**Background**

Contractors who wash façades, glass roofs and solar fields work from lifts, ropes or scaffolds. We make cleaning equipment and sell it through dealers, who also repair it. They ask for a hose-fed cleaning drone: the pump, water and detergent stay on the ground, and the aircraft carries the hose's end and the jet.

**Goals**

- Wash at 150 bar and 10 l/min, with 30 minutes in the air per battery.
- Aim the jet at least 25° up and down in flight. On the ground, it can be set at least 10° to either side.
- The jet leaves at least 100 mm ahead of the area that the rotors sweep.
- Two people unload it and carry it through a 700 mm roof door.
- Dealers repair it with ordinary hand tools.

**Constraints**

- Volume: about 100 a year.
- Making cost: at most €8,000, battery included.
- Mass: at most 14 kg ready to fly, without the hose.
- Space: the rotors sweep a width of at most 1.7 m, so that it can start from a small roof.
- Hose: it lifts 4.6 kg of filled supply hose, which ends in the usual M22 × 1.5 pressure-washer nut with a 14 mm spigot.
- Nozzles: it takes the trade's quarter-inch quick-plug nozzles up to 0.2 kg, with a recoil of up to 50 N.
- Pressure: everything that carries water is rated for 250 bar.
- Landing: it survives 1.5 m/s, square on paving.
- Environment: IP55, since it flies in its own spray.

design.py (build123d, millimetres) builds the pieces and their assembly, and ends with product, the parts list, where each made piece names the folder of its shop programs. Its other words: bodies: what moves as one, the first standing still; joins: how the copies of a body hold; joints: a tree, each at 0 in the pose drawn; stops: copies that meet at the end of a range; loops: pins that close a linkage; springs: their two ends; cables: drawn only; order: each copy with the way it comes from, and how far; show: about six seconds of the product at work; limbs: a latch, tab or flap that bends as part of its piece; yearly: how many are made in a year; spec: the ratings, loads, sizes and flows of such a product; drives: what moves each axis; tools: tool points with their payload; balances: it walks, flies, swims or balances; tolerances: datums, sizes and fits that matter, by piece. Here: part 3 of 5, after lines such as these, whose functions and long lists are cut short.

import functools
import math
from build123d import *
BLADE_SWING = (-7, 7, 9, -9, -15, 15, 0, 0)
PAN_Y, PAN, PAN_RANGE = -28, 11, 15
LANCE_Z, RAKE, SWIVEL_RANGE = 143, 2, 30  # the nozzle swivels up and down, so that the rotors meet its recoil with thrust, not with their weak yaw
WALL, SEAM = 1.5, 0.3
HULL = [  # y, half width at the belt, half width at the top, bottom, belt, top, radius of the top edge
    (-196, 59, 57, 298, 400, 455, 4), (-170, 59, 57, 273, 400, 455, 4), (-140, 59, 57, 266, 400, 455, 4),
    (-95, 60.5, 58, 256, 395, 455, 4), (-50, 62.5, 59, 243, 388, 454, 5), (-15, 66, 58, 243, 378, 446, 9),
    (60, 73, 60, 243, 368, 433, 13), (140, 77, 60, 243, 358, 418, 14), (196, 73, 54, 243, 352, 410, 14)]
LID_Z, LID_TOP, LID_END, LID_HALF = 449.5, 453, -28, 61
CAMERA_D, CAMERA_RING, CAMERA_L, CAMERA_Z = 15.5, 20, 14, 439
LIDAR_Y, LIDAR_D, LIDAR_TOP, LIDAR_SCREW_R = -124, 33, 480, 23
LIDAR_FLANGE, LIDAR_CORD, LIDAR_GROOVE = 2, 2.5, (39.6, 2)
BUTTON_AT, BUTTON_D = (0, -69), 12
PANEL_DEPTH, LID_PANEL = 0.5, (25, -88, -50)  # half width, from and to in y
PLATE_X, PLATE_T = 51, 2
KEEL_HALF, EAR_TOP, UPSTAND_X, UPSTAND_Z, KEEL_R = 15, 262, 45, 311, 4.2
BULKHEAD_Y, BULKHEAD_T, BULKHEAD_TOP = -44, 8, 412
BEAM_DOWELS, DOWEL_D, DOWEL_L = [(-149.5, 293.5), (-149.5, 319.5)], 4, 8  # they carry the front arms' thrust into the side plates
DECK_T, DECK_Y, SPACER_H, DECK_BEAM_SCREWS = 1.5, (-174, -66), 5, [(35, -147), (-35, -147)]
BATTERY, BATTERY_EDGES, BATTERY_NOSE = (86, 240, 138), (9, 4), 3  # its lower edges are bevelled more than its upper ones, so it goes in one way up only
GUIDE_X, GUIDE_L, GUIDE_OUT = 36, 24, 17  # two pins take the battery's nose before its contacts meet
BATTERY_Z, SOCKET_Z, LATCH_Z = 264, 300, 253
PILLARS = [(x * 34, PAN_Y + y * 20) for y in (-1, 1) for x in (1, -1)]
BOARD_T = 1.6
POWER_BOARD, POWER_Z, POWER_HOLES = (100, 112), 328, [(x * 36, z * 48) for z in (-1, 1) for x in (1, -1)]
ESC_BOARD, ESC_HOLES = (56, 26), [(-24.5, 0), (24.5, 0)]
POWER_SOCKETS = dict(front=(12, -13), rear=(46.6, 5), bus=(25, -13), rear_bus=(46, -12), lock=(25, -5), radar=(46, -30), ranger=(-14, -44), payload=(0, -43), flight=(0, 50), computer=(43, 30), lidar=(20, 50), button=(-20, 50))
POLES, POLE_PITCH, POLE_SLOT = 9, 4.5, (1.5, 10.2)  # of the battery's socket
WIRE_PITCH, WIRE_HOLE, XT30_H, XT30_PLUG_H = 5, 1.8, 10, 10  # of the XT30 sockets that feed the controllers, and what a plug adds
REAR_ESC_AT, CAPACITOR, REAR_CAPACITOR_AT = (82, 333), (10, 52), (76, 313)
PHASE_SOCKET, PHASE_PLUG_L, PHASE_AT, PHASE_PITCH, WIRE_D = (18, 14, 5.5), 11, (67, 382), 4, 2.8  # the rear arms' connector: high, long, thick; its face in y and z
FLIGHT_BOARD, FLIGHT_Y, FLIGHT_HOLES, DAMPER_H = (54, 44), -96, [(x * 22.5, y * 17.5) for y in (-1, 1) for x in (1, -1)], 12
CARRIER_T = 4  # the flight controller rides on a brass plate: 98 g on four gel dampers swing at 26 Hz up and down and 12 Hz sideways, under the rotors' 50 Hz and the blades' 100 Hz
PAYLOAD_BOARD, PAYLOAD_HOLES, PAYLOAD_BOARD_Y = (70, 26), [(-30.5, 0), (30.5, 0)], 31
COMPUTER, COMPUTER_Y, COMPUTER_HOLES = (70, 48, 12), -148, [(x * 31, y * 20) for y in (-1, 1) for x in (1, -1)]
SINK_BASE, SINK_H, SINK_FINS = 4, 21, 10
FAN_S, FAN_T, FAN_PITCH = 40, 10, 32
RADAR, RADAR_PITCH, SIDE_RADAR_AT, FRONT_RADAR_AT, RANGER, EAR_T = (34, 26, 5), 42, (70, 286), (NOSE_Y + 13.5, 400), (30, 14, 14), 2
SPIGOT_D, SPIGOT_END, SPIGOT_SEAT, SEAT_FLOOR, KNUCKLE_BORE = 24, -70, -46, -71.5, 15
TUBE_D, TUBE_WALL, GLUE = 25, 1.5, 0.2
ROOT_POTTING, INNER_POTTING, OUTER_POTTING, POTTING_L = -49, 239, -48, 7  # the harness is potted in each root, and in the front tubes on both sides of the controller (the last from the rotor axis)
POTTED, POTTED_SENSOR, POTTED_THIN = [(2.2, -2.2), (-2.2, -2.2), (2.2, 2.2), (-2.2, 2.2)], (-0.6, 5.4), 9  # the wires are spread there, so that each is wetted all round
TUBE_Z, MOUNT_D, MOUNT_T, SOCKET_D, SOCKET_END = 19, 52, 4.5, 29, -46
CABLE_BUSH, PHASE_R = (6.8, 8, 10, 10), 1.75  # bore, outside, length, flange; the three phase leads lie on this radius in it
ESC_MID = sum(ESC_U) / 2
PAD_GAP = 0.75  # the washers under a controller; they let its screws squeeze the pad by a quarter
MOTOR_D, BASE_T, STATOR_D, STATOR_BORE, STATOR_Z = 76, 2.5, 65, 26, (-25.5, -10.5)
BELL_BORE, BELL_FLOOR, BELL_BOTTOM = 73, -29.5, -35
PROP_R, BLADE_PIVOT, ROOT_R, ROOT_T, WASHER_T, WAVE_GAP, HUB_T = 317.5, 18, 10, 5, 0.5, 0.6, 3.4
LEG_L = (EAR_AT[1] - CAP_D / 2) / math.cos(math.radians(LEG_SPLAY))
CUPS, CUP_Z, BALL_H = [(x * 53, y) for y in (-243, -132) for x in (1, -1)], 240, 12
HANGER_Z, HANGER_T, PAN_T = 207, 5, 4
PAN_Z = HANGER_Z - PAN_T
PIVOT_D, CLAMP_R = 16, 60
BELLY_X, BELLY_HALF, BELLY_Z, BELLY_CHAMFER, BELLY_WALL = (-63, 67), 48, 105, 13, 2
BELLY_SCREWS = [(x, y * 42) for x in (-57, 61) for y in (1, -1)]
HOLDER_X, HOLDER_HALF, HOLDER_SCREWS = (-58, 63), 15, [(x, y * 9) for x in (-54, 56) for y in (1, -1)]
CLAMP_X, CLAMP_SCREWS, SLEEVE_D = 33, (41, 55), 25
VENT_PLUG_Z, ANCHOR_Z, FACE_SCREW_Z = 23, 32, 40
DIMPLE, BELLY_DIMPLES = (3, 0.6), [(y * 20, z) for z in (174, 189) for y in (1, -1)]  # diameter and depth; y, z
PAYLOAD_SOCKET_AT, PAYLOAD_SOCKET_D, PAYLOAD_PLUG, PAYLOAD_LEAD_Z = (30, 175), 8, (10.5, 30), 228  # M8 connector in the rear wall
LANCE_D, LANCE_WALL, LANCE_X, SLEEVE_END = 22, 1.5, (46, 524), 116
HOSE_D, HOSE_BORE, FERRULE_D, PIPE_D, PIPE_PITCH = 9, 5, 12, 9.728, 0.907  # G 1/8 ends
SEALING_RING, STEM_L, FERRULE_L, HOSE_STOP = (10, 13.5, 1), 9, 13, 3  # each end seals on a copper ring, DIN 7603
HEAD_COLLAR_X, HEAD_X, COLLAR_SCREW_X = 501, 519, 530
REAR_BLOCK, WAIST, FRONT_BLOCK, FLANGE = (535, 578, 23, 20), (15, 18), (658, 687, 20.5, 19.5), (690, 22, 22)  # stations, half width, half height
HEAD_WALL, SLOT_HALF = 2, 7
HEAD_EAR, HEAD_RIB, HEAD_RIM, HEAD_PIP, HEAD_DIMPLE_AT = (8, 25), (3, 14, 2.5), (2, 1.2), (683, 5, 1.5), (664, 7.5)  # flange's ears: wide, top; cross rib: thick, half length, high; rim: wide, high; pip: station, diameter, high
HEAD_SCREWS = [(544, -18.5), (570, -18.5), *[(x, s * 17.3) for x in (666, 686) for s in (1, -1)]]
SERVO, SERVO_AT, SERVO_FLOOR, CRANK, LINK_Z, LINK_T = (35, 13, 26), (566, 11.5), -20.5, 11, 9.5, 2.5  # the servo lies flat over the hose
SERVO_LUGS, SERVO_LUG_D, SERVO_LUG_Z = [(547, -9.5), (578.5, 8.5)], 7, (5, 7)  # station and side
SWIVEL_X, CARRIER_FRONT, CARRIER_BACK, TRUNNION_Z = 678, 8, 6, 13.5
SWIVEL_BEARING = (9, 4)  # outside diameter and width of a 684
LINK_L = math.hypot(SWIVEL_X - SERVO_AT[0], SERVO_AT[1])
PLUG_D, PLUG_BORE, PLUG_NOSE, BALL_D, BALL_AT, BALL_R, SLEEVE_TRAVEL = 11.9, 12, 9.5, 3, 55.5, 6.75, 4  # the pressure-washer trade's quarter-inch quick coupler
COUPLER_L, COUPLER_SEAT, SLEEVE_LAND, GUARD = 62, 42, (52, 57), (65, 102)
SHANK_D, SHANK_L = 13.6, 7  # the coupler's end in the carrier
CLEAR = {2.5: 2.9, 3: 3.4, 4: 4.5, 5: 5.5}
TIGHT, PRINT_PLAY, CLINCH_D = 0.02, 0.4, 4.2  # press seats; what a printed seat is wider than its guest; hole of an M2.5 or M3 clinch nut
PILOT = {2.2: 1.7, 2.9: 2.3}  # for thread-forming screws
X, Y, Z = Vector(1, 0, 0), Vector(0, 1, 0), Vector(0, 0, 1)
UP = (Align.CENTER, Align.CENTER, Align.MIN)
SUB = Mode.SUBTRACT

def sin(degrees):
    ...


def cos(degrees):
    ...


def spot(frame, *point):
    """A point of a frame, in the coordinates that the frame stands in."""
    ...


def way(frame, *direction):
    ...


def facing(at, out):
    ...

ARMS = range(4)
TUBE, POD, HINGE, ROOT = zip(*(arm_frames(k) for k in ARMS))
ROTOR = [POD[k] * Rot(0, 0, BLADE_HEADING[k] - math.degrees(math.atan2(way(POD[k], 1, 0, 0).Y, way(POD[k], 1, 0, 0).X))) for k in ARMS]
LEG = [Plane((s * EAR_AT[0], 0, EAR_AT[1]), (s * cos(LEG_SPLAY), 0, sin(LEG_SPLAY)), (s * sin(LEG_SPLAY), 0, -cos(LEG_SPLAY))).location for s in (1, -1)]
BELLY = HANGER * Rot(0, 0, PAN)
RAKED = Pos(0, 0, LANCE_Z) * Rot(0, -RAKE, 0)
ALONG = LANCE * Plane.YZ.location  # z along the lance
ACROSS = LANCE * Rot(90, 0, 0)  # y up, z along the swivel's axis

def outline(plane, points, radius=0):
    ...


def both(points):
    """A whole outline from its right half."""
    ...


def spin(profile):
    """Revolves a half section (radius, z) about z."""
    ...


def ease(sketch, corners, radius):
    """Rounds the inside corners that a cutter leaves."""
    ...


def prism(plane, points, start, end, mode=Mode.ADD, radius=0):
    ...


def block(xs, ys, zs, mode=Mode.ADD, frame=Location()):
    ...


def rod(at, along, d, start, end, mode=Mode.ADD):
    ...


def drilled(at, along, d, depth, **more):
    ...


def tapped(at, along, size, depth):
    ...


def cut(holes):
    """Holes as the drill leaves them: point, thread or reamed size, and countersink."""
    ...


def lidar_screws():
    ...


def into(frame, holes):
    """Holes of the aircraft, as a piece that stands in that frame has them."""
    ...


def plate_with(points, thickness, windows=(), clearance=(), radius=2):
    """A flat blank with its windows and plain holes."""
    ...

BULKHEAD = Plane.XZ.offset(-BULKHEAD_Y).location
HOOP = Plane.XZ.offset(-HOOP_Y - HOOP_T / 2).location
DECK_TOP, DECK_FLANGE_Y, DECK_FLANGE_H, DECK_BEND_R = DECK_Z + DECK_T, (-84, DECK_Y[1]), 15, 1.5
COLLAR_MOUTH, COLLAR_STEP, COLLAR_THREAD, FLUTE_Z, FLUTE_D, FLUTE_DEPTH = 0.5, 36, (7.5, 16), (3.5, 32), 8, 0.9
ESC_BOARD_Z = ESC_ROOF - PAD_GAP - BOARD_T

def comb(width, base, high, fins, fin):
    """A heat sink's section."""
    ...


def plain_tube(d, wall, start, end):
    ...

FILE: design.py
def make_mount_shroud():
    """Covers the pillars between the body and the hanger; the payload lead leaves by a notch at the back."""
    low, high = HANGER_Z + HANGER_T, HULL[5][3] - 0.2
    with BuildPart() as shroud:
        with BuildSketch(Plane.XY.offset(low)):
            with Locations((0, PAN_Y)):
                RectangleRounded(2 * PILLARS[0][0] + 14, 2 * (PAN_Y - PILLARS[0][1]) + 14, 7)
                RectangleRounded(2 * PILLARS[0][0] + 10.6, 2 * (PAN_Y - PILLARS[0][1]) + 10.6, 5.3, mode=SUB)
        extrude(amount=high - low)
        with BuildSketch(Plane.XZ.offset(-PAN_Y)):
            with Locations((0, high)):
                SlotCenterToCenter(2 * (high - PAYLOAD_LEAD_Z), 6, rotation=90)
        extrude(amount=-40, mode=SUB)
    return shroud.part


HANGER_OUTLINE = [(56, -30), (56, 30), (28, 44), (10, 68), (-10, 68), (-28, 44), (-44, 30), (-44, -30), (-28, -44), (-10, -68), (10, -68), (28, -44)]
HANGER_WINDOWS = [[(18, -22), (48, -24), (48, 24), (18, 22)], [(-36, -22), (-17, -22), (-17, 22), (-36, 22)], *[[(-9, s * 18), (9, s * 18), (9, s * 50), (-9, s * 50)] for s in (1, -1)]]
HANGER_HOLES = ([drilled((PAN_Y - y, x, 0), Z, CLEAR[4], HANGER_T + 0.5, countersink=9.2) for x, y in PILLARS] + [tapped((0, s * CLAMP_R, 0), Z, 5, HANGER_T + 2) for s in (1, -1)]
                + [drilled((0, 0, 0), Z, PIVOT_D - 0.5, HANGER_T + 2, ream=PIVOT_D)])


def make_hanger():
    with BuildPart() as hanger:
        plate_with(HANGER_OUTLINE, HANGER_T, HANGER_WINDOWS, radius=8)
        cut(HANGER_HOLES)
    return hanger.part


PAN_OUTLINE = [(BELLY_X[1], -BELLY_HALF), (BELLY_X[1], BELLY_HALF), (32, BELLY_HALF), (21, 68), (-21, 68), (-32, BELLY_HALF), (BELLY_X[0], BELLY_HALF), (BELLY_X[0], -BELLY_HALF), (-32, -BELLY_HALF), (-21, -68), (21, -68), (32, -BELLY_HALF)]
PAN_SLOT_W = 5.4
PAN_SLOT = PAN_RANGE - math.degrees((PAN_SLOT_W - 5) / 2 / CLAMP_R)  # its ends stop the clamp screws
PAN_HOLES = ([drilled((x, y, PAN_T), -Z, CLEAR[4], PAN_T + 0.5, countersink=9.2) for x, y in HOLDER_SCREWS] + [drilled((x, y, PAN_T), -Z, 3.2, PAN_T + 0.5) for x, y in BELLY_SCREWS]
             + [tapped((x, PAYLOAD_BOARD_Y + y, PAN_T), -Z, 3, PAN_T + 1.5) for x, y in PAYLOAD_HOLES] + [drilled((0, 0, PAN_T), -Z, PIVOT_D, PAN_T + 2, ream=PIVOT_D + 0.1)])


def make_pan_plate():
    with BuildPart() as plate:
        plate_with(PAN_OUTLINE, PAN_T, radius=4)
        with BuildSketch():
            for middle in (90, 270):
                with BuildLine(mode=Mode.PRIVATE) as track:
                    CenterArc((0, 0), CLAMP_R, middle - PAN_SLOT, 2 * PAN_SLOT)
                SlotArc(track.line.edge(), PAN_SLOT_W)
        extrude(amount=PAN_T, mode=SUB)
        cut(PAN_HOLES)
    return plate.part


def under_plate(x):
    """The pan plate's underside, over a station of the lance."""
    return x, (PAN_Z - LANCE_Z - x * sin(RAKE)) / cos(RAKE)


HOLDER_LEG, INLET_THREAD, SLIT, SLIT_SAW, SLIT_Z = 12, 16, 1.5, 50, -35
HOLDER_SECTION = [(HOLDER_X[0], -17), (CLAMP_X, -17), (CLAMP_X, -23), (HOLDER_X[1], -23), under_plate(HOLDER_X[1]), under_plate(HOLDER_X[1] - HOLDER_LEG), (HOLDER_X[1] - HOLDER_LEG, 15), (CLAMP_X - 5, 15), (CLAMP_X - 5, -12),
                  (HOLDER_X[0] + HOLDER_LEG, -12), under_plate(HOLDER_X[0] + HOLDER_LEG), under_plate(HOLDER_X[0])]
HOLDER_CORNERS = (1, 6, 8, 9)  # the inside ones
HOLDER_HOLES = (into(RAKED, [tapped((x, y, PAN_Z), -Z, 4, 9) for x, y in HOLDER_SCREWS])
                + [drilled((HOLDER_X[0], 0, 0), X, INLET_THREAD - 1.5, HOLDER_LEG + 5, tap=INLET_THREAD, pitch=1.5, tap_depth=HOLDER_LEG + 3), tapped((HOLDER_X[0], 0, ANCHOR_Z), X, 6, HOLDER_LEG + 2),
                   drilled((HOLDER_X[1], 0, VENT_PLUG_Z), -X, 7, HOLDER_LEG + 5, tap=8, pitch=1, tap_depth=HOLDER_LEG + 2), drilled((CLAMP_X - 5, 0, 0), X, 20, 6)]
                + [tapped((HOLDER_X[1], s * 10.5, FACE_SCREW_Z), -X, 3, 7) for s in (1, -1)]
                + [h for x in CLAMP_SCREWS for h in (drilled((x, -HOLDER_HALF, -17.5), Y, CLEAR[4], HOLDER_HALF - SLIT / 2), tapped((x, HOLDER_HALF, -17.5), -Y, 4, HOLDER_HALF))])


def make_lance_holder():
    with BuildPart() as holder:
        with BuildSketch(Plane.XZ) as section:
            Polygon(*HOLDER_SECTION, align=None)
            ease(section, [HOLDER_SECTION[n] for n in HOLDER_CORNERS], KEEL_R)
        extrude(amount=HOLDER_HALF, both=True)
        with BuildPart(mode=Mode.PRIVATE) as seat:
            spin([(0, CLAMP_X), (SLEEVE_D / 2, CLAMP_X), (SLEEVE_D / 2, HOLDER_X[1] - 0.5), (SLEEVE_D / 2 + 0.5, HOLDER_X[1]), (0, HOLDER_X[1])])
        add(Plane.YZ.location * seat.part, mode=SUB)
        with BuildSketch(Plane.XZ):
            with Locations((CLAMP_X + 20, SLIT_Z)):
                SlotCenterToCenter(50, SLIT_SAW)
        extrude(amount=SLIT / 2, both=True, mode=SUB)
        cut(HOLDER_HOLES)
    return holder.part


BELLY_SPLIT, BELLY_TAB_Z = -8, 178


def belly_box(wall):
    half, low, c = BELLY_HALF - wall, BELLY_Z + wall, BELLY_CHAMFER - wall * 0.6
    with BuildPart() as box:
        prism(Plane.YZ, both([(half - c, low), (half, low + c), (half, PAN_Z + 10)]), BELLY_X[0] + wall, BELLY_X[1] - wall, radius=7 - wall)
        chamfer([e for e in box.edges() if abs(e.tangent_at(0.5).X) < 0.5], 2.2 - wall * 0.6)
        block((-99, 99), (-99, 99), (PAN_Z, 250), SUB)
    return box.part


def belly_half(front):
    add(belly_box(0))
    add(belly_box(BELLY_WALL), mode=SUB)
    block((BELLY_SPLIT + (0.15 if front else -0.15), -99 if front else 99), (-99, 99), (0, 250), SUB)
    for x, y in BELLY_SCREWS:
        if (x > 0) == front:
            block((x - 4.5, x + 4.5), (y - 4.5, y + 4.5), (PAN_Z - 12, PAN_Z))
            rod((x, y, PAN_Z), -Z, PILOT[2.9], -1, 10.5, SUB)


def make_belly_front():
    with BuildPart() as front:
        belly_half(True)
        block((HOLDER_X[1], HOLDER_X[1] + 4), (-HOLDER_HALF, HOLDER_HALF), (VENT_PLUG_Z - 9, FACE_SCREW_Z + 6), frame=RAKED)  # pad against the holder
        prism(Plane.YZ, both([(15, BELLY_Z + 13), (15, PAN_Z + 20)]), BELLY_X[1] - 0.8, 80, SUB, 7)
        for y, z in BELLY_DIMPLES:
            rod((BELLY_X[1], y, z), -X, DIMPLE[0], -1, DIMPLE[1], SUB)
        axis = way(RAKED, 1, 0, 0)
        rod(RAKED.position, axis, 29.8, 50, 80, SUB)
        rod(spot(RAKED, 0, 0, VENT_PLUG_Z), axis, 8.5, 50, 80, SUB)
        rod(spot(RAKED, 0, 0, VENT_PLUG_Z), axis, 17, HOLDER_X[1] + 2, 80, SUB)
        for s in (1, -1):
            rod(spot(RAKED, 0, s * 10.5, FACE_SCREW_Z), axis, CLEAR[3], 50, 80, SUB)
            rod(spot(RAKED, 0, s * 10.5, FACE_SCREW_Z), axis, 6.2, HOLDER_X[1] + 2, 80, SUB)
            inner = s * (BELLY_HALF - BELLY_WALL)
            block((BELLY_SPLIT + 0.15, BELLY_SPLIT + 10), (inner + s, inner - s * 6), (BELLY_TAB_Z - 5, BELLY_TAB_Z + 5))  # tongue under the rear half
            block((BELLY_SPLIT - 10, BELLY_SPLIT + 1), (inner, inner - s * 6), (BELLY_TAB_Z - 5, BELLY_TAB_Z + 5))
            rod((BELLY_SPLIT - 5, inner, BELLY_TAB_Z), Y * -s, PILOT[2.2], -1, 7, SUB)
    return front.part


def make_belly_rear():
    with BuildPart() as rear:
        belly_half(False)
        axis = way(RAKED, 1, 0, 0)
        rod(RAKED.position, axis, 29, -80, -50, SUB)  # inlet and hose anchor
        rod(spot(RAKED, 0, 0, ANCHOR_Z), axis, 15, -80, -50, SUB)
        rod((BELLY_X[0], *PAYLOAD_SOCKET_AT), X, PAYLOAD_SOCKET_D + PRINT_PLAY, -1, 5, SUB)
        rod((BELLY_SPLIT - 5, 0, BELLY_TAB_Z), Y, 2.5, -60, 60, SUB)
        rod((-45, 0, BELLY_Z), Z, 3, -1, 5, SUB)  # drain
    return rear.part


# The inlet takes a pressure washer's M22 x 1.5 hose nut with its 14 mm spigot
INLET_HEX, INLET_HEX_L, INLET_BACK, INLET_NECK = 22, 8, HOLDER_X[0] - 24, INLET_THREAD - 2.2
INLET_PROFILE = [(7.6, INLET_BACK), (10, INLET_BACK), (11, INLET_BACK + 1), (11, INLET_BACK + 13), (9.9, INLET_BACK + 13), (9.9, HOLDER_X[0] - INLET_HEX_L), (12.5, HOLDER_X[0] - INLET_HEX_L), (12.5, HOLDER_X[0]),
                 (INLET_NECK / 2, HOLDER_X[0]), (INLET_NECK / 2, HOLDER_X[0] + 3), (INLET_THREAD / 2, HOLDER_X[0] + 3), (INLET_THREAD / 2, HOLDER_X[0] + HOLDER_LEG - 1), (INLET_THREAD / 2 - 1, HOLDER_X[0] + HOLDER_LEG),
                 (HOSE_BORE / 2, HOLDER_X[0] + HOLDER_LEG), (HOSE_BORE / 2, INLET_BACK + 12), (7, INLET_BACK + 12), (7, INLET_BACK + 0.6)]
INLET_FRONT = HOLDER_X[0] + HOLDER_LEG


def pipe_port(at, along):
    return drilled(at, along, 8.8, 11, tap=PIPE_D, pitch=PIPE_PITCH, tap_depth=9.5)


INLET_HOLES = [pipe_port((0, 0, INLET_FRONT), -Z)]


def flats(across, start, end):
    with BuildSketch(Plane.XY.offset(start)) as waste:
        Circle(across)
        RegularPolygon(across / 2, 6, major_radius=False, mode=SUB)
    extrude(waste.sketch, end - start, mode=SUB)


def make_inlet():
    with BuildPart() as inlet:
        spin(INLET_PROFILE)
        flats(INLET_HEX + 0.2, HOLDER_X[0] - INLET_HEX_L - 0.5, HOLDER_X[0] + 0.5)
        cut(INLET_HOLES)
    return inlet.part


# ================================================================ Lance and head
RIB_GROOVES = [76 + 5 * n for n in range(6)]
SLEEVE_PROFILE = [(9.5, CLAMP_X + 0.5), (SLEEVE_D / 2 - 0.62, CLAMP_X + 0.5), (SLEEVE_D / 2 - 0.02, CLAMP_X + 1.1), (SLEEVE_D / 2 - 0.02, HOLDER_X[1]), (13.8, HOLDER_X[1]),
                  *[p for x in RIB_GROOVES for p in ((13.8, x), (13, x), (13, x + 2), (13.8, x + 2))], (13.8, SLEEVE_END - 8), (12.2, SLEEVE_END), ((LANCE_D + GLUE) / 2, SLEEVE_END), ((LANCE_D + GLUE) / 2, LANCE_X[0]), (9.5, LANCE_X[0])]


def make_root_sleeve():
    with BuildPart() as sleeve:
        spin(SLEEVE_PROFILE)
    return sleeve.part


def make_lance_tube():
    return plain_tube(LANCE_D, LANCE_WALL, *LANCE_X)


HEAD_SPIGOT, HEAD_COLLAR_D, HEAD_COLLAR_END = 26, 29, 536
HEAD_COLLAR_PROFILE = [((LANCE_D + GLUE) / 2 + 0.4, HEAD_COLLAR_X), (HEAD_COLLAR_D / 2 - 2, HEAD_COLLAR_X), (HEAD_COLLAR_D / 2, HEAD_COLLAR_X + 4), (HEAD_COLLAR_D / 2, HEAD_X), (HEAD_SPIGOT / 2, HEAD_X), (HEAD_SPIGOT / 2, HEAD_COLLAR_END - 0.6),
                       (HEAD_SPIGOT / 2 - 0.6, HEAD_COLLAR_END), (8.5, HEAD_COLLAR_END), (8.5, LANCE_X[1]), ((LANCE_D + GLUE) / 2, LANCE_X[1]), ((LANCE_D + GLUE) / 2, HEAD_COLLAR_X + 0.4)]
HEAD_COLLAR_HOLES = [tapped((0, s * HEAD_SPIGOT / 2, COLLAR_SCREW_X), Y * -s, 3, 6) for s in (1, -1)]
HEAD_FLUTES, HEAD_FLUTE_Z = 14, (HEAD_COLLAR_X + 2, HEAD_COLLAR_X + 16)


def make_head_collar():
    with BuildPart() as collar:
        spin(HEAD_COLLAR_PROFILE)
        with BuildSketch(Plane.XY.offset(HEAD_FLUTE_Z[0])):
            with PolarLocations(HEAD_COLLAR_D / 2 - FLUTE_DEPTH + FLUTE_D / 2, HEAD_FLUTES):
                Circle(FLUTE_D / 2)
        extrude(amount=HEAD_FLUTE_Z[1] - HEAD_FLUTE_Z[0], mode=SUB)
        cut(HEAD_COLLAR_HOLES)
    return collar.part


def head_box(start, end, half, high, wall, radius=2.5):
    prism(Plane.YZ, both([(half - wall, wall - high), (half - wall, high - wall)]), start, end, SUB if wall else Mode.ADD, max(radius - wall, 0.6))


@functools.cache
def head():
    """Both halves of the nozzle head, about the lance's axis."""
    (a, b, half, high), (c, d, front_half, front_high), w = REAR_BLOCK, FRONT_BLOCK, HEAD_WALL
    with BuildPart() as head:
        for x, wide, tall, radius in ((HEAD_X, 16, 16, 8), (a, half, high, 2.5)):
            with BuildSketch(Plane.YZ.offset(x)):
                RectangleRounded(2 * wide, 2 * tall, radius)
        loft()
        head_box(a, b, half, high, 0)
        head_box(b, c, *WAIST, 0)
        head_box(c, d, front_half, front_high, 0)
        head_box(d, FLANGE[0], *FLANGE[1:], 0)
        for s in (1, -1):
            prism(Plane.YZ, [(s * y, z) for y, z in ((FLANGE[1], -HEAD_EAR[1]), (FLANGE[1], HEAD_EAR[1]), (FLANGE[1] - HEAD_EAR[0], HEAD_EAR[1]), (FLANGE[1] - HEAD_EAR[0], -HEAD_EAR[1]))], d, FLANGE[0], radius=3)
            for z in (HEAD_DIMPLE_AT[1], -HEAD_DIMPLE_AT[1]):
                rod((HEAD_DIMPLE_AT[0], s * front_half, z), Y * -s, DIMPLE[0], -1, DIMPLE[1], SUB)
        block((b - 1, 604), (-13, 13), (WAIST[1] - 1, high))  # hood
        head_box(a + 3, b - w, half, high, w)
        head_box(b - w - 1, c + w + 1, *WAIST, w)
        head_box(c + w, FLANGE[0] + 1, front_half, front_high, w)
        block((b - w - 1, 602), (-11, 11), (0, high - w), SUB)
        block((b + 2, c + w + 1), (-WAIST[0] - 3.5, WAIST[0] + 3.5), (-SLOT_HALF, SLOT_HALF), SUB)
        rod((0, 0, 0), X, HEAD_SPIGOT + 0.2, HEAD_X - 1, HEAD_COLLAR_END + 0.3, SUB)
        rod((0, 0, 0), X, 22, HEAD_X, a + 4, SUB)
        for s in (1, -1):
            rod((SWIVEL_X, 0, 0), Y * s, 12.4, TRUNNION_Z + 0.5, front_half - 0.5)  # bearing seats, half in each half
            rod((COLLAR_SCREW_X, 0, 0), Z * s, CLEAR[3], 0, 30, SUB)
            rod((COLLAR_SCREW_X, 0, 0), Z * s, 6.4, 17, 30, SUB)
        for x, y in HEAD_SCREWS:
            tall = (high if x < b else front_high) - 1
            rod((x, y, 0), Z, 6, -tall, tall)
            rod((x, y, 0), Z, 4.5, 8, 30, SUB)
            rod((x, y, 0), Z, 2.5, 0, 9, SUB)
            rod((x, y, 0), Z, PILOT[2.2], -9.5, 0, SUB)
        for s in (1, -1):
            rod((SWIVEL_X, 0, 0), Y * s, SWIVEL_BEARING[0], 10, TRUNNION_Z + SWIVEL_BEARING[1], SUB)
            rod((SWIVEL_X, 0, 0), Y * s, 6.8, 10, TRUNNION_Z + 4.5, SUB)
        for x, y in SERVO_LUGS:  # the servo's bosses
            rod((x, y, 0), Z, SERVO_LUG_D, SERVO_LUG_Z[1], high - 1)
            rod((x, y, 0), Z, PILOT[2.9], 0, high - 3, SUB)
        end = SERVO_AT[0] + 8
        block((end - SERVO[0] - SEAM, end + SEAM), (-SERVO_FLOOR - SERVO[2] - SEAM, SEAM - SERVO_FLOOR), (SERVO_LUG_Z[0], SERVO_AT[1] + SERVO[1] / 2 + 0.2), SUB)
    return head.part


def make_head_top():
    with BuildPart() as top:
        add(head())
        split(bisect_by=Plane.XY, keep=Keep.TOP)
        panels, (rim, proud) = ((REAR_BLOCK[0] + 15, REAR_BLOCK[1] - 4, REAR_BLOCK[3]), (FRONT_BLOCK[0] + 4, SWIVEL_X - 9, FRONT_BLOCK[3])), HEAD_RIM
        x0, x1, high = panels[0]
        prism(Plane.XY, [(x0 - rim, -13 - rim), (x1 + rim, -13 - rim), (x1 + rim, 13 + rim), (x0 - rim, 13 + rim)], high - 1, high + proud, radius=2 + rim)
        block((FRONT_BLOCK[0], FRONT_BLOCK[0] + HEAD_RIB[0]), (-HEAD_RIB[1], HEAD_RIB[1]), (FRONT_BLOCK[3] - 1, FRONT_BLOCK[3] + HEAD_RIB[2]))
        rod((HEAD_PIP[0], 0, FRONT_BLOCK[3]), Z, HEAD_PIP[1], -1, HEAD_PIP[2])
        for x0, x1, high in panels:
            prism(Plane.XY, [(x0, -13), (x1, -13), (x1, 13), (x0, 13)], high - 0.6, high + proud, SUB, 2)
    return top.part


def make_head_bottom():
    with BuildPart() as bottom:
        add(head())
        split(bisect_by=Plane.XY, keep=Keep.BOTTOM)
    return bottom.part


CARRIER_D, TRUNNION_R, SET_SCREW_X = 28, 2.003, 4  # the bearings' seats are 4 k5
CARRIER_HALF = [(CARRIER_D / 2, LINK_Z), (2.7, LINK_Z), (2.7, TRUNNION_Z), (TRUNNION_R, TRUNNION_Z), (TRUNNION_R, TRUNNION_Z + 3.5), (1.7, TRUNNION_Z + 3.8), (0, TRUNNION_Z + 3.8)]
CARRIER_PROFILE = [*[(r, -z) for r, z in CARRIER_HALF[::-1]], *CARRIER_HALF]
CARRIER_HOLES = [tapped((0, -CRANK, LINK_Z), -Z, 2.5, 5), tapped((SET_SCREW_X, CARRIER_D / 2, 0), -Y, 4, 10)]


def make_nozzle_carrier():
    with BuildPart() as carrier:
        spin(CARRIER_PROFILE)
        block((CARRIER_FRONT, 20), (-20, 20), (-20, 20), SUB)
        block((-20, -CARRIER_BACK), (-20, 20), (-20, 20), SUB)
        rod((0, 0, 0), X, SHANK_D, -CARRIER_D, CARRIER_D, SUB)
        cut(CARRIER_HOLES)
    return carrier.part


LINK_EYE, LINK_W = 3.2, 4
LINK_HOLES = [drilled((x, 0, LINK_T), -Z, 2.8, LINK_T + 1.5, ream=3) for x in (0, LINK_L)]


def make_link():
    with BuildPart() as link:
        with BuildSketch():
            with Locations((LINK_L / 2, 0)):
                Rectangle(LINK_L, LINK_W)
            with Locations((0, 0), (LINK_L, 0)):
                Circle(LINK_EYE)
        extrude(amount=LINK_T)
        cut(LINK_HOLES)
    return link.part


SOCKET_FLOOR, SEAL_D, SEAL_Z = 40, 14.3, (50, 52)  # the O-ring lies in the socket, close behind the balls, and seals any trade tip
COUPLER_HEX, COUPLER_HEX_Z, HEX_BLANK, RIDGE_Z, BARREL_R, CHAMBER_R = 15, (19, 26), 17, (35, 38), 8.25, 9.4
LAND_R, RECESS_R, RAMP_ANGLE, SLEEVE_RING = BARREL_R + 0.05, PLUG_D / 2 + BALL_D + 0.1, 30, (2 * BARREL_R - 0.9, 2 * BARREL_R + 1.3, 0.8)
RING_Z, RAMP_END = (SLEEVE_LAND[1] + (r - LAND_R) * cos(RAMP_ANGLE) / sin(RAMP_ANGLE) for r in (SLEEVE_RING[1] / 2, RECESS_R))  # the ramp drives the balls home and stops on the ring
COVE = [(9.4, 28.5), (8.4, 30), (8.4, 32), (10, RIDGE_Z[0])]
COUPLER_PROFILE = [(HOSE_BORE / 2, -SHANK_L), (SHANK_D / 2 - 0.22, -SHANK_L), (SHANK_D / 2 - 0.02, 0.3 - SHANK_L), (SHANK_D / 2 - 0.02, 0), (7.4, 0), (7.4, COUPLER_HEX_Z[0]), (HEX_BLANK / 2, COUPLER_HEX_Z[0]), (HEX_BLANK / 2, COUPLER_HEX_Z[1]),
                   (COVE[0][0], COUPLER_HEX_Z[1] + 1.5), *COVE, (10, RIDGE_Z[1]), (CHAMBER_R - 0.05, RIDGE_Z[1]), (CHAMBER_R - 0.05, COUPLER_SEAT + 0.5), (BARREL_R, COUPLER_SEAT + 0.5),
                   (BARREL_R, RING_Z), (SLEEVE_RING[0] / 2, RING_Z), (SLEEVE_RING[0] / 2, RING_Z + 0.9), (BARREL_R, RING_Z + 0.9), (BARREL_R, COUPLER_L - 0.4), (BARREL_R - 0.4, COUPLER_L),
                   (PLUG_BORE / 2 + 0.5, COUPLER_L), (PLUG_BORE / 2, COUPLER_L - 1.2), (PLUG_BORE / 2, SEAL_Z[1]), (SEAL_D / 2, SEAL_Z[1]), (SEAL_D / 2, SEAL_Z[0]), (PLUG_BORE / 2, SEAL_Z[0]),
                   (PLUG_BORE / 2, SOCKET_FLOOR), (HOSE_BORE / 2, SOCKET_FLOOR)]
BALL_WAYS = [Vector(cos(a), sin(a), 0) for a in range(30, 360, 60)]
COUPLER_PORT = [pipe_port((0, 0, -SHANK_L), Z)]
BALL_HOLES = [drilled(out * BARREL_R + Z * BALL_AT, -out, BALL_D + 0.1, 2.2) for out in BALL_WAYS]  # drilled to a stop: the point leaves a lip that keeps the ball in


def make_coupler_body():
    with BuildPart() as body:
        spin(COUPLER_PROFILE)
        flats(COUPLER_HEX, COUPLER_HEX_Z[0] - 0.5, COUPLER_HEX_Z[1])
        cut(COUPLER_PORT + BALL_HOLES)
    return body.part


SLEEVE_BACK, SLEEVE_R = RIDGE_Z[1] + SLEEVE_TRAVEL, 10.4
COUPLER_SLEEVE_PROFILE = [(CHAMBER_R, SLEEVE_BACK), (SLEEVE_R - 0.3, SLEEVE_BACK), (SLEEVE_R, SLEEVE_BACK + 0.3), (SLEEVE_R, COUPLER_L - 0.8), (SLEEVE_R - 0.3, COUPLER_L - 0.5), (RECESS_R, COUPLER_L - 0.5), (RECESS_R, RAMP_END),
                          (LAND_R, SLEEVE_LAND[1]), (LAND_R, SLEEVE_LAND[0]), (CHAMBER_R, SLEEVE_LAND[0])]
SPRING_D, SPRING_WIRE, SPRING_L = 18.5, 0.9, SLEEVE_LAND[0] - COUPLER_SEAT - 0.5


def make_coupler_sleeve():
    with BuildPart() as sleeve:
        spin(COUPLER_SLEEVE_PROFILE)
    return sleeve.part


def make_sleeve_spring():
    return plain_tube(SPRING_D, SPRING_WIRE, 0, SPRING_L)


PLUG_END, GROOVE_R, STEM_D, NOZZLE_END, ORIFICE = BALL_AT - PLUG_NOSE, 5.2, 10, GUARD[1] - 3.5, 1.25
GROOVE_HALF, STEM_KNURL = 0.9, (GUARD[0] + 8, GUARD[0] + 20)  # the knurl holds the guard
BALL_GROOVE = [(r, BALL_AT + s * (GROOVE_HALF + r - GROOVE_R)) for r, s in ((PLUG_D / 2, -1), (GROOVE_R, -1), (GROOVE_R, 1), (PLUG_D / 2, 1))]  # flanks at 45 degrees lift the balls out
NOZZLE_PROFILE = [(0, PLUG_END), (PLUG_D / 2 - 0.6, PLUG_END), (PLUG_D / 2, PLUG_END + 1.5), *BALL_GROOVE, (PLUG_D / 2, COUPLER_L - 0.4), (PLUG_D / 2 + 0.4, COUPLER_L), (9, COUPLER_L), (9, GUARD[0]),
                  (STEM_D / 2 + 0.44, GUARD[0]), (STEM_D / 2 + 0.04, GUARD[0] + 0.4), (STEM_D / 2 + 0.04, NOZZLE_END - 1), (STEM_D / 2 - 0.5, NOZZLE_END), (0, NOZZLE_END)]
NOZZLE_HOLES = [drilled((0, 0, PLUG_END), Z, HOSE_BORE, NOZZLE_END - PLUG_END - 6.5), drilled((0, 0, NOZZLE_END), -Z, ORIFICE, 6)]


def make_nozzle():
    with BuildPart() as nozzle:
        spin(NOZZLE_PROFILE)
        cut(NOZZLE_HOLES)
    return nozzle.part


GUARD_ROOT, GUARD_LIP, GUARD_WAIST_R, GUARD_EDGE_R = (9.3, GUARD[0]), (13.5, GUARD[1] - 2), 80, 2
GUARD_FRONT = [(GUARD_LIP[0] - GUARD_EDGE_R, GUARD[1]), (10.5, GUARD[1]), (2, GUARD[1] - 1.5)]
GUARD_BORE = [(2, NOZZLE_END + 0.3), (STEM_D / 2, NOZZLE_END + 0.3), (STEM_D / 2, GUARD[0] + 0.5), (STEM_D / 2 + 0.5, GUARD[0])]


def make_nozzle_guard():
    with BuildPart() as guard:
        with BuildSketch(Plane.XZ):
            with BuildLine():
                RadiusArc(GUARD_ROOT, GUARD_LIP, GUARD_WAIST_R)
                RadiusArc(GUARD_LIP, GUARD_FRONT[0], -GUARD_EDGE_R)
                Polyline(*GUARD_FRONT, *GUARD_BORE, GUARD_ROOT)
            make_face()
        revolve(axis=Axis.Z)
    return guard.part


# ================================================================ Boards and their cooling
def bare_board(size, holes, d):
    with BuildPart() as board:
        with BuildSketch():
            Rectangle(*size)
            with Locations(*holes):
                Circle(d / 2, mode=SUB)
        extrude(amount=BOARD_T)
    return board.part


def make_power_board():
    with BuildPart() as board:
        add(bare_board(POWER_BOARD, POWER_HOLES, 3.2))
        with BuildSketch():
            with Locations((0, SOCKET_Z - POWER_Z)):
                with GridLocations(POLE_PITCH, 0, POLES, 1):
                    SlotOverall(POLE_SLOT[1], POLE_SLOT[0], rotation=90)
            for name, (columns, rows) in (("front", (2, 1)), ("rear", (1, 2))):
                x, y = POWER_SOCKETS[name]
                with Locations((x, y), (-x, y)):
                    with GridLocations(WIRE_PITCH, WIRE_PITCH, columns, rows):
                        Circle(WIRE_HOLE / 2)
        extrude(amount=BOARD_T, mode=SUB)
    return board.part


def make_motor_controller():
    return bare_board(ESC_BOARD, ESC_HOLES, 2.7)


def make_flight_controller():
    return bare_board(FLIGHT_BOARD, FLIGHT_HOLES, 3.2)


SENSOR_CARRIER_HOLES = [drilled((x, y, CARRIER_T), -Z, CLEAR[3], CARRIER_T + 0.5) for x, y in FLIGHT_HOLES]


def make_sensor_carrier():
    with BuildPart() as carrier:
        with BuildSketch():
            RectangleRounded(FLIGHT_BOARD[0] + 2, FLIGHT_BOARD[1] + 2, 5)
        extrude(amount=CARRIER_T)
        cut(SENSOR_CARRIER_HOLES)
    return carrier.part


def make_payload_board():
    return bare_board(PAYLOAD_BOARD, PAYLOAD_HOLES, 3.2)


SINK_W, SINK_L = 50, 44
SINK_SECTION = comb(SINK_W, SINK_BASE, SINK_H, SINK_FINS, 1.6)
FAN_SCREWS = [(x * FAN_PITCH / 2, y * FAN_PITCH / 2) for x in (1, -1) for y in (1, -1)]
SINK_HOLES = [tapped((x, y, SINK_BASE), -Z, 3, SINK_BASE + 1.5) for x, y in FAN_SCREWS]


def make_computer_sink():
    with BuildPart() as sink:
        prism(Plane.XZ, SINK_SECTION, -SINK_L / 2, SINK_L / 2)
        cut(SINK_HOLES)
    return sink.part


# ================================================================ Bought parts
def round_part(profile):
    with BuildPart() as part:
        spin(profile)
    return part.part


def ring(bore, outside, high):
    return round_part([(bore / 2, 0), (outside / 2, 0), (outside / 2, high), (bore / 2, high)])


def socket_key(across, top, deep):
    with BuildSketch(Plane.XY.offset(top)) as key:
        RegularPolygon(across / 2, 6, major_radius=False)
    extrude(key.sketch, -deep, mode=SUB)

@functools.cache
def make_screw(name):
    """A screw of a standard, by its name."""
    kind, size = name.split()
    d, long = map(float, size.lstrip("M").split("x"))
    r, tip = d / 2, [(0, -long), (0.38 * d, -long), (d / 2, 0.12 * d - long)]
    with BuildPart() as screw:
        if kind == "ISO4762":
            head = {2.5: 4.5, 3: 5.5, 4: 7, 5: 8.5}[d] / 2
            spin([*tip, (r, 0), (head, 0), (head, 0.9 * d), (0.9 * head, d), (0, d)])
            socket_key({2.5: 2, 3: 2.5, 4: 3, 5: 4}[d], d, 0.55 * d)
        elif kind == "ISO7380":
            head, high = 0.95 * d, 0.55 * d
            spin([*tip, (r, 0), (head, 0), (head, 0.15 * high), (0.9 * head, 0.4 * high), (0.68 * head, 0.76 * high), (0.42 * head, high), (0, high)])
            socket_key({2.5: 1.5, 3: 2, 4: 2.5, 5: 3}[d], high, 0.6 * high)
        elif kind == "ISO10642":
            spin([*tip, (r, -0.62 * d), (1.12 * d, 0), (0, 0)])
            socket_key({3: 2, 4: 2.5}[d], 0, 0.44 * d)
        else:
            head, high = 0.95 * d, 0.83 * d
            spin([(0, -long), (0.3, -long), (r, 0.8 * d - long), (r, 0), (head, 0), (head, 0.58 * high), (0.65 * head, high), (0, high)])
            with Locations((0, 0, high)):
                Box(d, 0.22 * d, high, mode=SUB)
                Box(0.22 * d, d, high, mode=SUB)
    return screw.part


def shoulder_screw(d, long, thread, thread_l, head, high, key):
    with BuildPart() as screw:
        spin([(0, -thread_l), (0.4 * thread, -thread_l), (thread / 2, 0.1 * thread - thread_l), (thread / 2, 0), (d / 2 - 0.01, 0), (d / 2 - 0.01, long), (head / 2, long), (head / 2, long + high - 0.3), (head / 2 - 0.3, long + high), (0, long + high)])
        socket_key(key, long + high, 0.6 * high)
    return screw.part


def dowel(d, long):
    return round_part([(0, 0), (0.4 * d, 0), (d / 2, 0.1 * d), (d / 2, long - 0.1 * d), (0.4 * d, long), (0, long)])


def inner_ring(bore, race, wide):
    groove = [(race / 2, 0.3 * wide), (race / 2 - 0.5, 0.4 * wide), (race / 2 - 0.5, 0.6 * wide), (race / 2, 0.7 * wide)]
    return round_part([(bore / 2 + 0.3, 0), (race / 2, 0), *groove, (race / 2, wide), (bore / 2 + 0.3, wide), (bore / 2, wide - 0.3), (bore / 2, 0.3)])


def outer_ring(race, outside, wide):
    r = race / 2 + 0.05
    balls = [(r, 0.7 * wide), (r - 0.5, 0.6 * wide), (r - 0.5, 0.4 * wide), (r, 0.3 * wide)]
    return round_part([(r, 0), (outside / 2 - 0.3, 0), (outside / 2, 0.3), (outside / 2, wide - 0.3), (outside / 2 - 0.3, wide), (r, wide), *balls])


def flanged_bush(bore, outside, long, flange):
    return round_part([(bore / 2, 1 - long), (outside / 2 - 0.3, 1 - long), (outside / 2, 1.5 - long), (outside / 2, 0), (flange / 2, 0), (flange / 2, 1), (bore / 2, 1)])


def o_ring(bore, cord):
    with BuildPart() as seal:
        Torus((bore + cord) / 2, cord / 2)
    return seal.part


def make_blind_rivet():
    grip = (SOCKET_D - TUBE_D) / 2 + TUBE_WALL + 0.25
    return round_part([(1, 1.3), (2.2, 1.05), (3.35, 0.45), (3.35, 0), (1.6, 0), (1.6, -grip), (2.3, -grip - 1.2), (1.7, -grip - 3.2), (1, -grip - 3.2)])


def make_stator():
    """Twenty-four wound teeth on a laminated ring."""
    low, high = STATOR_Z
    with BuildPart() as stator:
        spin([(STATOR_BORE / 2, low), (19, low), (19, high), (STATOR_BORE / 2, high)])
        with BuildSketch(Plane.XY.offset(low - 2.2)):
            with PolarLocations(24.5, 24):
                Rectangle(12, 4.5)
        extrude(amount=high - low + 4.4)
        with BuildSketch(Plane.XY.offset(low)):
            Circle(STATOR_D / 2)
            Circle(30.4, mode=SUB)
        extrude(amount=high - low)
    return stator.part


def make_magnet_ring():
    """Twenty-eight magnets in a steel yoke."""
    low, high = STATOR_Z
    with BuildPart() as rotor:
        with BuildSketch(Plane.XY.offset(low)):
            Circle(BELL_BORE / 2 - 0.03)
            Circle(STATOR_D / 2 + 0.4, mode=SUB)
            with PolarLocations(STATOR_D / 2 + 0.9, 28):
                Rectangle(2.4, 1.4, mode=SUB)
        extrude(amount=high - low)
    return rotor.part


def make_camera():
    with BuildPart() as camera:
        with BuildSketch(Plane.XZ):
            with BuildLine():
                ThreePointArc((0, 1.2), (3, 0.8), (5.5, -0.3))
                Polyline((5.5, -0.3), (CAMERA_D / 2, -0.3), (CAMERA_D / 2, -CAMERA_L - 0.5), (0, -CAMERA_L - 0.5), (0, 1.2))
            make_face()
        revolve(axis=Axis.Z)
    return camera.part


LIDAR_DEPTH = 24


def make_lidar():
    """Origin on the face that meets the lid."""
    r, high = LIDAR_D / 2, LIDAR_TOP - LID_Z
    with BuildPart() as lidar:
        rod((0, 0, 0), Z, LIDAR_D, 0, high)
        fillet(lidar.edges().group_by(Axis.Z)[-1], r - 4)
        rod((0, 0, 0), -Z, 2 * LIDAR_SCREW_R + 7, 0, LIDAR_FLANGE)
        rod((0, 0, 0), -Z, 38, 0, LIDAR_DEPTH)
        for x, y in lidar_screws():
            rod((x, y - LIDAR_Y, 0), -Z, 2.5, 0, 3, SUB)
    return lidar.part


def eared_module(size, pitch):
    """A flat sensor or radio with an ear at each end."""
    with BuildPart() as module:
        with BuildSketch():
            RectangleRounded(size[0], size[1], 2)
        extrude(amount=size[2])
        with BuildSketch():
            SlotCenterToCenter(pitch, 7)
            with Locations((pitch / 2, 0), (-pitch / 2, 0)):
                Circle(1.6, mode=SUB)
        extrude(amount=EAR_T)
    return module.part


def sensor(size, pitch):
    """It looks along z, away from its ears, through a sunk window."""
    with BuildPart() as module:
        add(eared_module(size, pitch))
        with BuildSketch(Plane.XY.offset(size[2])):
            RectangleRounded(size[0] - 4, size[1] - 4, 1)
        extrude(amount=-0.3, mode=SUB)
    return module.part


def make_computer():
    """A processor module on its carrier, on four feet."""
    wide, deep, high = COMPUTER
    with BuildPart() as computer:
        block((-wide / 2, wide / 2), (-deep / 2, deep / 2), (4, 5.6))
        block((-SINK_W / 2, SINK_W / 2), (-SINK_L / 2, SINK_L / 2), (5.6, high))
        for s in (1, -1):
            block((s * 27, s * 35), (-14, 14), (5.6, 10))  # sockets
        for x, y in COMPUTER_HOLES:
            rod((x, y, 0), Z, 6, 0, 4)
            rod((x, y, 0), Z, 3.2, 0, 6, SUB)
    return computer.part


def make_fan_frame():
    with BuildPart() as frame:
        with BuildSketch():
            RectangleRounded(FAN_S, FAN_S, 3.4)
            Circle(FAN_S / 2 - 1.1, mode=SUB)
            with Locations(*FAN_SCREWS):
                Circle(1.7, mode=SUB)
        extrude(amount=FAN_T)
        with BuildSketch():
            Circle(10)
            with PolarLocations(14.5, 3):
                Rectangle(10, 3)
        extrude(amount=1.6)
    return frame.part


def make_fan_rotor():
    with BuildPart() as rotor:
        rod((0, 0, 0), Z, 20, 2, FAN_T - 0.5)
        for n in range(7):
            with Locations(Rot(0, 0, n * 360 / 7) * Pos(13.5, 0, 5.8) * Rot(42, 0, 0)):
                Box(9, 9, 0.8)
    return rotor.part


SOCKET_SIZE, BLADE_CONTACT = (46, 16, 22), 1.2
SOCKET_FLANGE, SOCKET_FLANGE_T, SOCKET_SEAL_T = (62, 32, 5.3), 3, 4  # the battery's nose squeezes a foam ring on the flange to 2.7, or to 3.2 as it lies against the latch


def battery_section(y, less=0):
    wide, high = BATTERY[0] / 2 - less, BATTERY[2] - less
    low, top = (edge - less * (2 - math.sqrt(2)) for edge in BATTERY_EDGES)
    return outline(Plane.XZ.offset(-y), both([(wide - low, less), (wide, less + low), (wide, high - top), (wide - top, high)]))


def make_battery():
    (_, long, high), z, play = BATTERY, SOCKET_Z - BATTERY_Z, 0.6
    with BuildPart() as battery:
        loft([battery_section(0, BATTERY_NOSE), battery_section(BATTERY_NOSE), battery_section(long - 0.2)], ruled=True)
        with BuildSketch(Plane.XY.offset(high - 42)):  # handle
            with Locations((0, long)):
                RectangleRounded(70, 44, 10)
                RectangleRounded(56, 30, 4, mode=SUB)
        extrude(amount=14)
        block((-SOCKET_SIZE[0] / 2 - play, SOCKET_SIZE[0] / 2 + play), (-1, SOCKET_SIZE[2] - BULKHEAD_T + play), (z - SOCKET_SIZE[1] / 2 - play, z + SOCKET_SIZE[1] / 2 + play), SUB)
        with Locations((0, SOCKET_SIZE[2] - BULKHEAD_T + play, z)):  # its blades, between the socket's sprung contacts
            with GridLocations(POLE_PITCH, 0, POLES, 1):
                Box(BLADE_CONTACT, 9, SOCKET_SIZE[1] - 6 - 2 * play, align=(Align.CENTER, Align.MAX, Align.CENTER))
        cut([drilled((s * GUIDE_X, 0, z), Y, DOWEL_D + 0.2, GUIDE_OUT + 1, countersink=6.6) for s in (1, -1)])
    return battery.part


def make_battery_socket():
    wide, high, deep = SOCKET_SIZE
    with BuildPart() as socket:
        block((-wide / 2, wide / 2), (-high / 2, high / 2), (0, deep))
        chamfer(socket.edges().group_by(Axis.Z)[-1], 1.5)
        with BuildSketch(Plane.XY.offset(SOCKET_FLANGE[2])):
            RectangleRounded(*SOCKET_FLANGE[:2], 3)
        extrude(amount=-SOCKET_FLANGE_T)
        with Locations((0, 0, deep)):
            with GridLocations(POLE_PITCH, 0, POLES, 1):
                Box(BLADE_CONTACT, high - 6, 20, mode=SUB)
    return socket.part


def make_socket_seal():
    with BuildPart() as seal:
        with BuildSketch():
            RectangleRounded(*SOCKET_FLANGE[:2], 3)
            Rectangle(*SOCKET_SIZE[:2], mode=SUB)
        extrude(amount=SOCKET_SEAL_T)
    return seal.part


def slab(wide, deep, high):
    with BuildPart() as part:
        Box(wide, deep, high, align=UP)
    return part.part


def make_damper_ball():
    high = BALL_H + 2
    return round_part([(2, 1.5), (5.5, 1.5), (5.5, 0), (3.5, 0), (3.5, -2), (5.5, -2), (7, -5), (7, 3 - high + 2), (5.5, -high), (3.5, -high), (3.5, -high - 2), (5.5, -high - 2), (5.5, -high - 3.5), (2, -high - 3.5)])


def make_board_damper():
    return round_part([(0, -4), (1.5, -4), (1.5, 0), (3.5, 0), (3.5, DAMPER_H), (1.5, DAMPER_H), (1.5, DAMPER_H - 4.5), (0, DAMPER_H - 4.5)])


def make_anchor_eye():
    with BuildPart() as eye:
        spin([(0, -12), (2.4, -12), (3, -11.4), (3, 0), (7, 0), (7, 7), (3, 10), (0, 10)])
        with Locations(Pos(0, 0, 19.5) * Rot(90, 0, 0)):
            Torus(10.5, 2.6)
    return eye.part


def make_vent_plug():
    with BuildPart() as plug:
        spin([(0, -10), (4, -10), (4, 0), (8, 0), (8, 3), (6.5, 5), (0, 5)])
        socket_key(5, 5, 3)
    return plug.part


# One unbroken hose runs from the inlet to the coupler: the liner is the length that the lance guides, the link hose its free end in the head
HOSE_FREE = 586
COIL, HOSE_SEATS = [596 + 5 * n for n in range(9)], (INLET_FRONT + SEALING_RING[2], SWIVEL_X + CARRIER_FRONT - SHANK_L - SEALING_RING[2])


def make_liner():
    return plain_tube(HOSE_D, (HOSE_D - HOSE_BORE) / 2, HOSE_SEATS[0] + HOSE_STOP, HOSE_FREE)


def make_link_hose():
    with BuildPart() as hose:
        add(plain_tube(HOSE_D, (HOSE_D - HOSE_BORE) / 2, HOSE_FREE, HOSE_SEATS[1] - HOSE_STOP))
        with Locations(*[(0, 0, x) for x in COIL]):
            Torus(HOSE_D / 2 + 0.4, 0.9)
    return hose.part


def make_hose_end():
    """A crimped ferrule with spanner flats and a G 1/8 stem; origin on its sealing face."""
    collar = SEALING_RING[1] / 2 - 0.05
    with BuildPart() as end:
        spin([(HOSE_D / 2, -FERRULE_L), (FERRULE_D / 2, 1 - FERRULE_L), (FERRULE_D / 2, -5), (collar, -5), (collar, 0), (PIPE_D / 2, 0), (PIPE_D / 2, STEM_L), (HOSE_BORE / 2, STEM_L), (HOSE_BORE / 2, -HOSE_STOP), (HOSE_D / 2, -HOSE_STOP)])
        for s in (1, -1):
            block((-9, 9), (s * FERRULE_D / 2, s * 9), (-5, -1), SUB)
    return end.part


def snap_ring(bore, outside, high):
    with BuildPart() as clip:
        add(ring(bore, outside, high))
        block((0, outside), (-1.5, 1.5), (-1, high + 1), SUB)
    return clip.part


def make_servo_case():
    long, wide, high = SERVO
    with BuildPart() as case:
        with BuildSketch():
            with Locations((8 - long / 2, 0)):
                RectangleRounded(long, wide, 1.5)
        extrude(amount=high)
        with BuildSketch(Plane.XZ.offset(SERVO_AT[1] - SERVO_LUG_Z[1])):
            for (x, y), (u, v) in zip(SERVO_LUGS, ((0, -6), (-8, 0))):
                x, z = x - SERVO_AT[0], -y - SERVO_FLOOR
                SlotCenterPoint((x + u / 2, z + v / 2), (x, z), SERVO_LUG_D)
                with Locations((x, z)):
                    Circle(1.5, mode=SUB)
        extrude(amount=SERVO_LUG_Z[1] - SERVO_LUG_Z[0])
        rod((0, 0, high), -Z, 5.1, 0, 5, SUB)
    return case.part


def make_servo_output():
    """Spline and aluminium horn; origin on the case's floor."""
    top = LINK_Z - SERVO_FLOOR
    with BuildPart() as output:
        rod((0, 0, 0), Z, 5, SERVO[2] - 5, top - 1)
        with BuildSketch(Plane.XY.offset(top - 3.5)):
            with Locations((0, -CRANK / 2)):
                SlotCenterToCenter(CRANK, 7, rotation=90)
            with Locations((0, -CRANK)):
                Circle(1.25, mode=SUB)
        extrude(amount=3.5)
    return output.part


ROOT_WIRES = ((WIRE_D, WIRE_D, 2, 1.4), (WIRE_D, WIRE_D, WIRE_D, 2))  # what crosses a front and a rear hinge
PHASES = [(PHASE_R * cos(a), PHASE_R * sin(a)) for a in (240, 0, 120)]
POTTED_PHASES = [(1.4 * v, 1.4 * u) for u, v in PHASES]


def potting(bore, wires):
    """A plug of polyurethane resin that has set round some wires (place, diameter)."""
    with BuildPart() as plug:
        with BuildSketch():
            Circle(bore / 2)
            for at, d in wires:
                with Locations(at):
                    Circle(d / 2, mode=SUB)
        extrude(amount=POTTING_L)
    return plug.part


def root_potting(diameters):
    return potting(KNUCKLE_BORE, [*zip(POTTED, diameters), (POTTED_SENSOR, 1)])


def make_inner_potting():
    return potting(TUBE_D - 2 * TUBE_WALL, zip(POTTED, ROOT_WIRES[0]))


def make_outer_potting():
    return potting(TUBE_D - 2 * TUBE_WALL, [*[(at, WIRE_D) for at in POTTED_PHASES], ((POTTED_THIN, 0), 1.4), ((-POTTED_THIN, 0), 1.4)])


def wave_washer(bore, outside, high, strip):
    """Three waves, as high as they stand free; origin in the middle of the gap that squeezes it."""
    with BuildPart() as washer:
        with BuildLine() as rims:
            for d in (bore, outside):
                Spline(*[(d / 2 * cos(a), d / 2 * sin(a), (high - strip) / 2 * cos(3 * a) - strip / 2) for a in range(0, 360, 15)], periodic=True)
        add(Solid.extrude(Face.make_surface_from_curves(*rims.edges()), Z * strip))
    return washer.part


def clinch_nut(d):
    return round_part([(d / 2, -0.9), (CLINCH_D / 2, -0.9), (CLINCH_D / 2, 0), (3.15, 0), (3.15, 1.5), (d / 2, 1.5)])


def panel_nut(d, across):
    with BuildPart() as nut:
        with BuildSketch():
            RegularPolygon(across / 2, 6, major_radius=False)
            Circle(d / 2, mode=SUB)
        extrude(amount=2)
    return nut.part


def make_payload_socket():
    r = PAYLOAD_SOCKET_D / 2
    return round_part([(0, -10), (r, -10), (r, 0), (5.5, 0), (5.5, 2), (r, 2), (r, 9), (0, 9)])


def make_payload_plug():
    r, long = PAYLOAD_PLUG[0] / 2, PAYLOAD_PLUG[1]
    return round_part([(PAYLOAD_SOCKET_D / 2, 3), (r, 3), (r, 12), (r - 0.6, 12), (r - 0.6, long - 8), (3, long), (0, long), (0, 9), (PAYLOAD_SOCKET_D / 2, 9)])


def phase_tongue(mode, play):
    """The plug's nose, keyed by one bevelled edge."""
    high, thick = PHASE_SOCKET[0] / 2 - 1 + play, PHASE_SOCKET[2] / 2 - 0.9 + play
    prism(Plane.XY, [(-high, -thick), (high, -thick), (high, 0), (high - thick, thick), (-high, thick)], -6, 0, mode)


def make_phase_socket():
    high, long, thick = PHASE_SOCKET
    with BuildPart() as socket:
        block((-high / 2, high / 2), (-thick / 2, thick / 2), (-long, 0))
        phase_tongue(SUB, 0.02)
    return socket.part


def make_phase_plug():
    high, _, thick = PHASE_SOCKET
    with BuildPart() as plug:
        block((-high / 2, high / 2), (0.3 - thick / 2, thick / 2 - 0.3), (0, PHASE_PLUG_L))
        phase_tongue(Mode.ADD, 0)
    return plug.part


def make_set_screw(d, long):
    with BuildPart() as screw:
        spin([(0, -long), (0.3 * d, -long), (d / 2, 0.2 * d - long), (d / 2, 0), (0, 0)])
        socket_key(d / 2, 0, 0.4 * long)
    return screw.part


def make_ball():
    with BuildPart() as ball:
        Sphere(BALL_D / 2)
    return ball.part


def make_power_button():
    return round_part([(0, 1.5), (4, 1.5), (4, 1), (7, 1), (7, 0), (BUTTON_D / 2, 0), (BUTTON_D / 2, -16), (0, -16)])


# ================================================================ Where each copy stands
SIDES, HERE = (1, -1), [Location()]
OUTSIDE = PLATE_X + PLATE_T
BLADE_Z = BELL_BOTTOM - WASHER_T - ROOT_T / 2
PIVOTS = [ROTOR[k] * Rot(0, 0, turn) * Pos(BLADE_PIVOT, 0, 0) for k in ARMS for turn in (0, 180)]
BLADES = [pivot * Pos(0, 0, BLADE_Z) * Rot(0, 0, swing) for pivot, swing in zip(PIVOTS, BLADE_SWING)]
FLIP = Rot(180, 0, 0)
POWER = Pos(0, BULKHEAD_Y - BULKHEAD_T, POWER_Z) * Plane.XZ.location
REAR_ESC = [Plane((s * (OUTSIDE + PAD_GAP), *REAR_ESC_AT), Y, X * s).location for s in SIDES]
FRONT_ESC = [TUBE[k] * Pos(ESC_MID, 0, ESC_BOARD_Z + BOARD_T) * FLIP for k in (0, 1)]
FLIGHT = Pos(0, FLIGHT_Y, DECK_TOP + DAMPER_H + CARRIER_T + SPACER_H)
PAYLOAD = BELLY * Pos(0, PAYLOAD_BOARD_Y, PAN_Z - SPACER_H) * FLIP
FAN = Pos(0, COMPUTER_Y, DECK_TOP + COMPUTER[2] + SINK_H)
RADARS = [Plane((0, *FRONT_RADAR_AT), X, -Y).location, *[Plane((s * OUTSIDE, *SIDE_RADAR_AT), Y, X * s).location for s in SIDES]]
SERVO_FRAME, SWIVEL = ACROSS * Pos(*SERVO_AT, SERVO_FLOOR), ACROSS * Pos(SWIVEL_X, 0, 0)
LINK_PINS = [ACROSS * Pos(SERVO_AT[0], SERVO_AT[1] - CRANK, LINK_Z), SWIVEL * Pos(0, -CRANK, LINK_Z)]
SKIDS = [leg * Pos(0, 0, LEG_L) for leg in LEG]
HOSE_ENDS = [ALONG * Pos(0, 0, HOSE_SEATS[1]), ALONG * Pos(0, 0, HOSE_SEATS[0]) * FLIP]
PHASE_PLUGS = [Plane((s * (OUTSIDE + PHASE_SOCKET[2] / 2), *PHASE_AT), Z, Y).location for s in SIDES]
BUTTON = Pos(*BUTTON_AT, LID_TOP - PANEL_DEPTH)
PAYLOAD_PORT = BELLY * facing((BELLY_X[0], *PAYLOAD_SOCKET_AT), -X)


def on_sides(places, x):
    """Places (y, z) on the right side, then on the left, facing outward."""
    return [facing((s * x, y, z), X * s) for s in SIDES for y, z in places]


def on(frame, places, z, out=Z):
    return [frame * facing((x, y, z), out) for x, y in places]


def each(frames, *local):
    return [frame * place for frame in frames for place in local]


def sunk(holes, frame=Location()):
    """Countersunk screws in their holes."""
    return [frame * facing(Vector(h["at"]) + Vector(h["along"]) * (h["countersink"] / 2 - 4.48), -Vector(h["along"])) for h in holes if "countersink" in h]


def ears(frame, pitch):
    return on(frame, [(pitch / 2, 0), (-pitch / 2, 0)], EAR_T)


AT = {
    # frame
    "Keel": HERE, "Side plate": [Plane((x, 0, 0), Y, X).location for x in (PLATE_X, -OUTSIDE)], "Front beam": HERE, "Bulkhead": [BULKHEAD], "Hoop": [HOOP], "Tail bar": HERE,
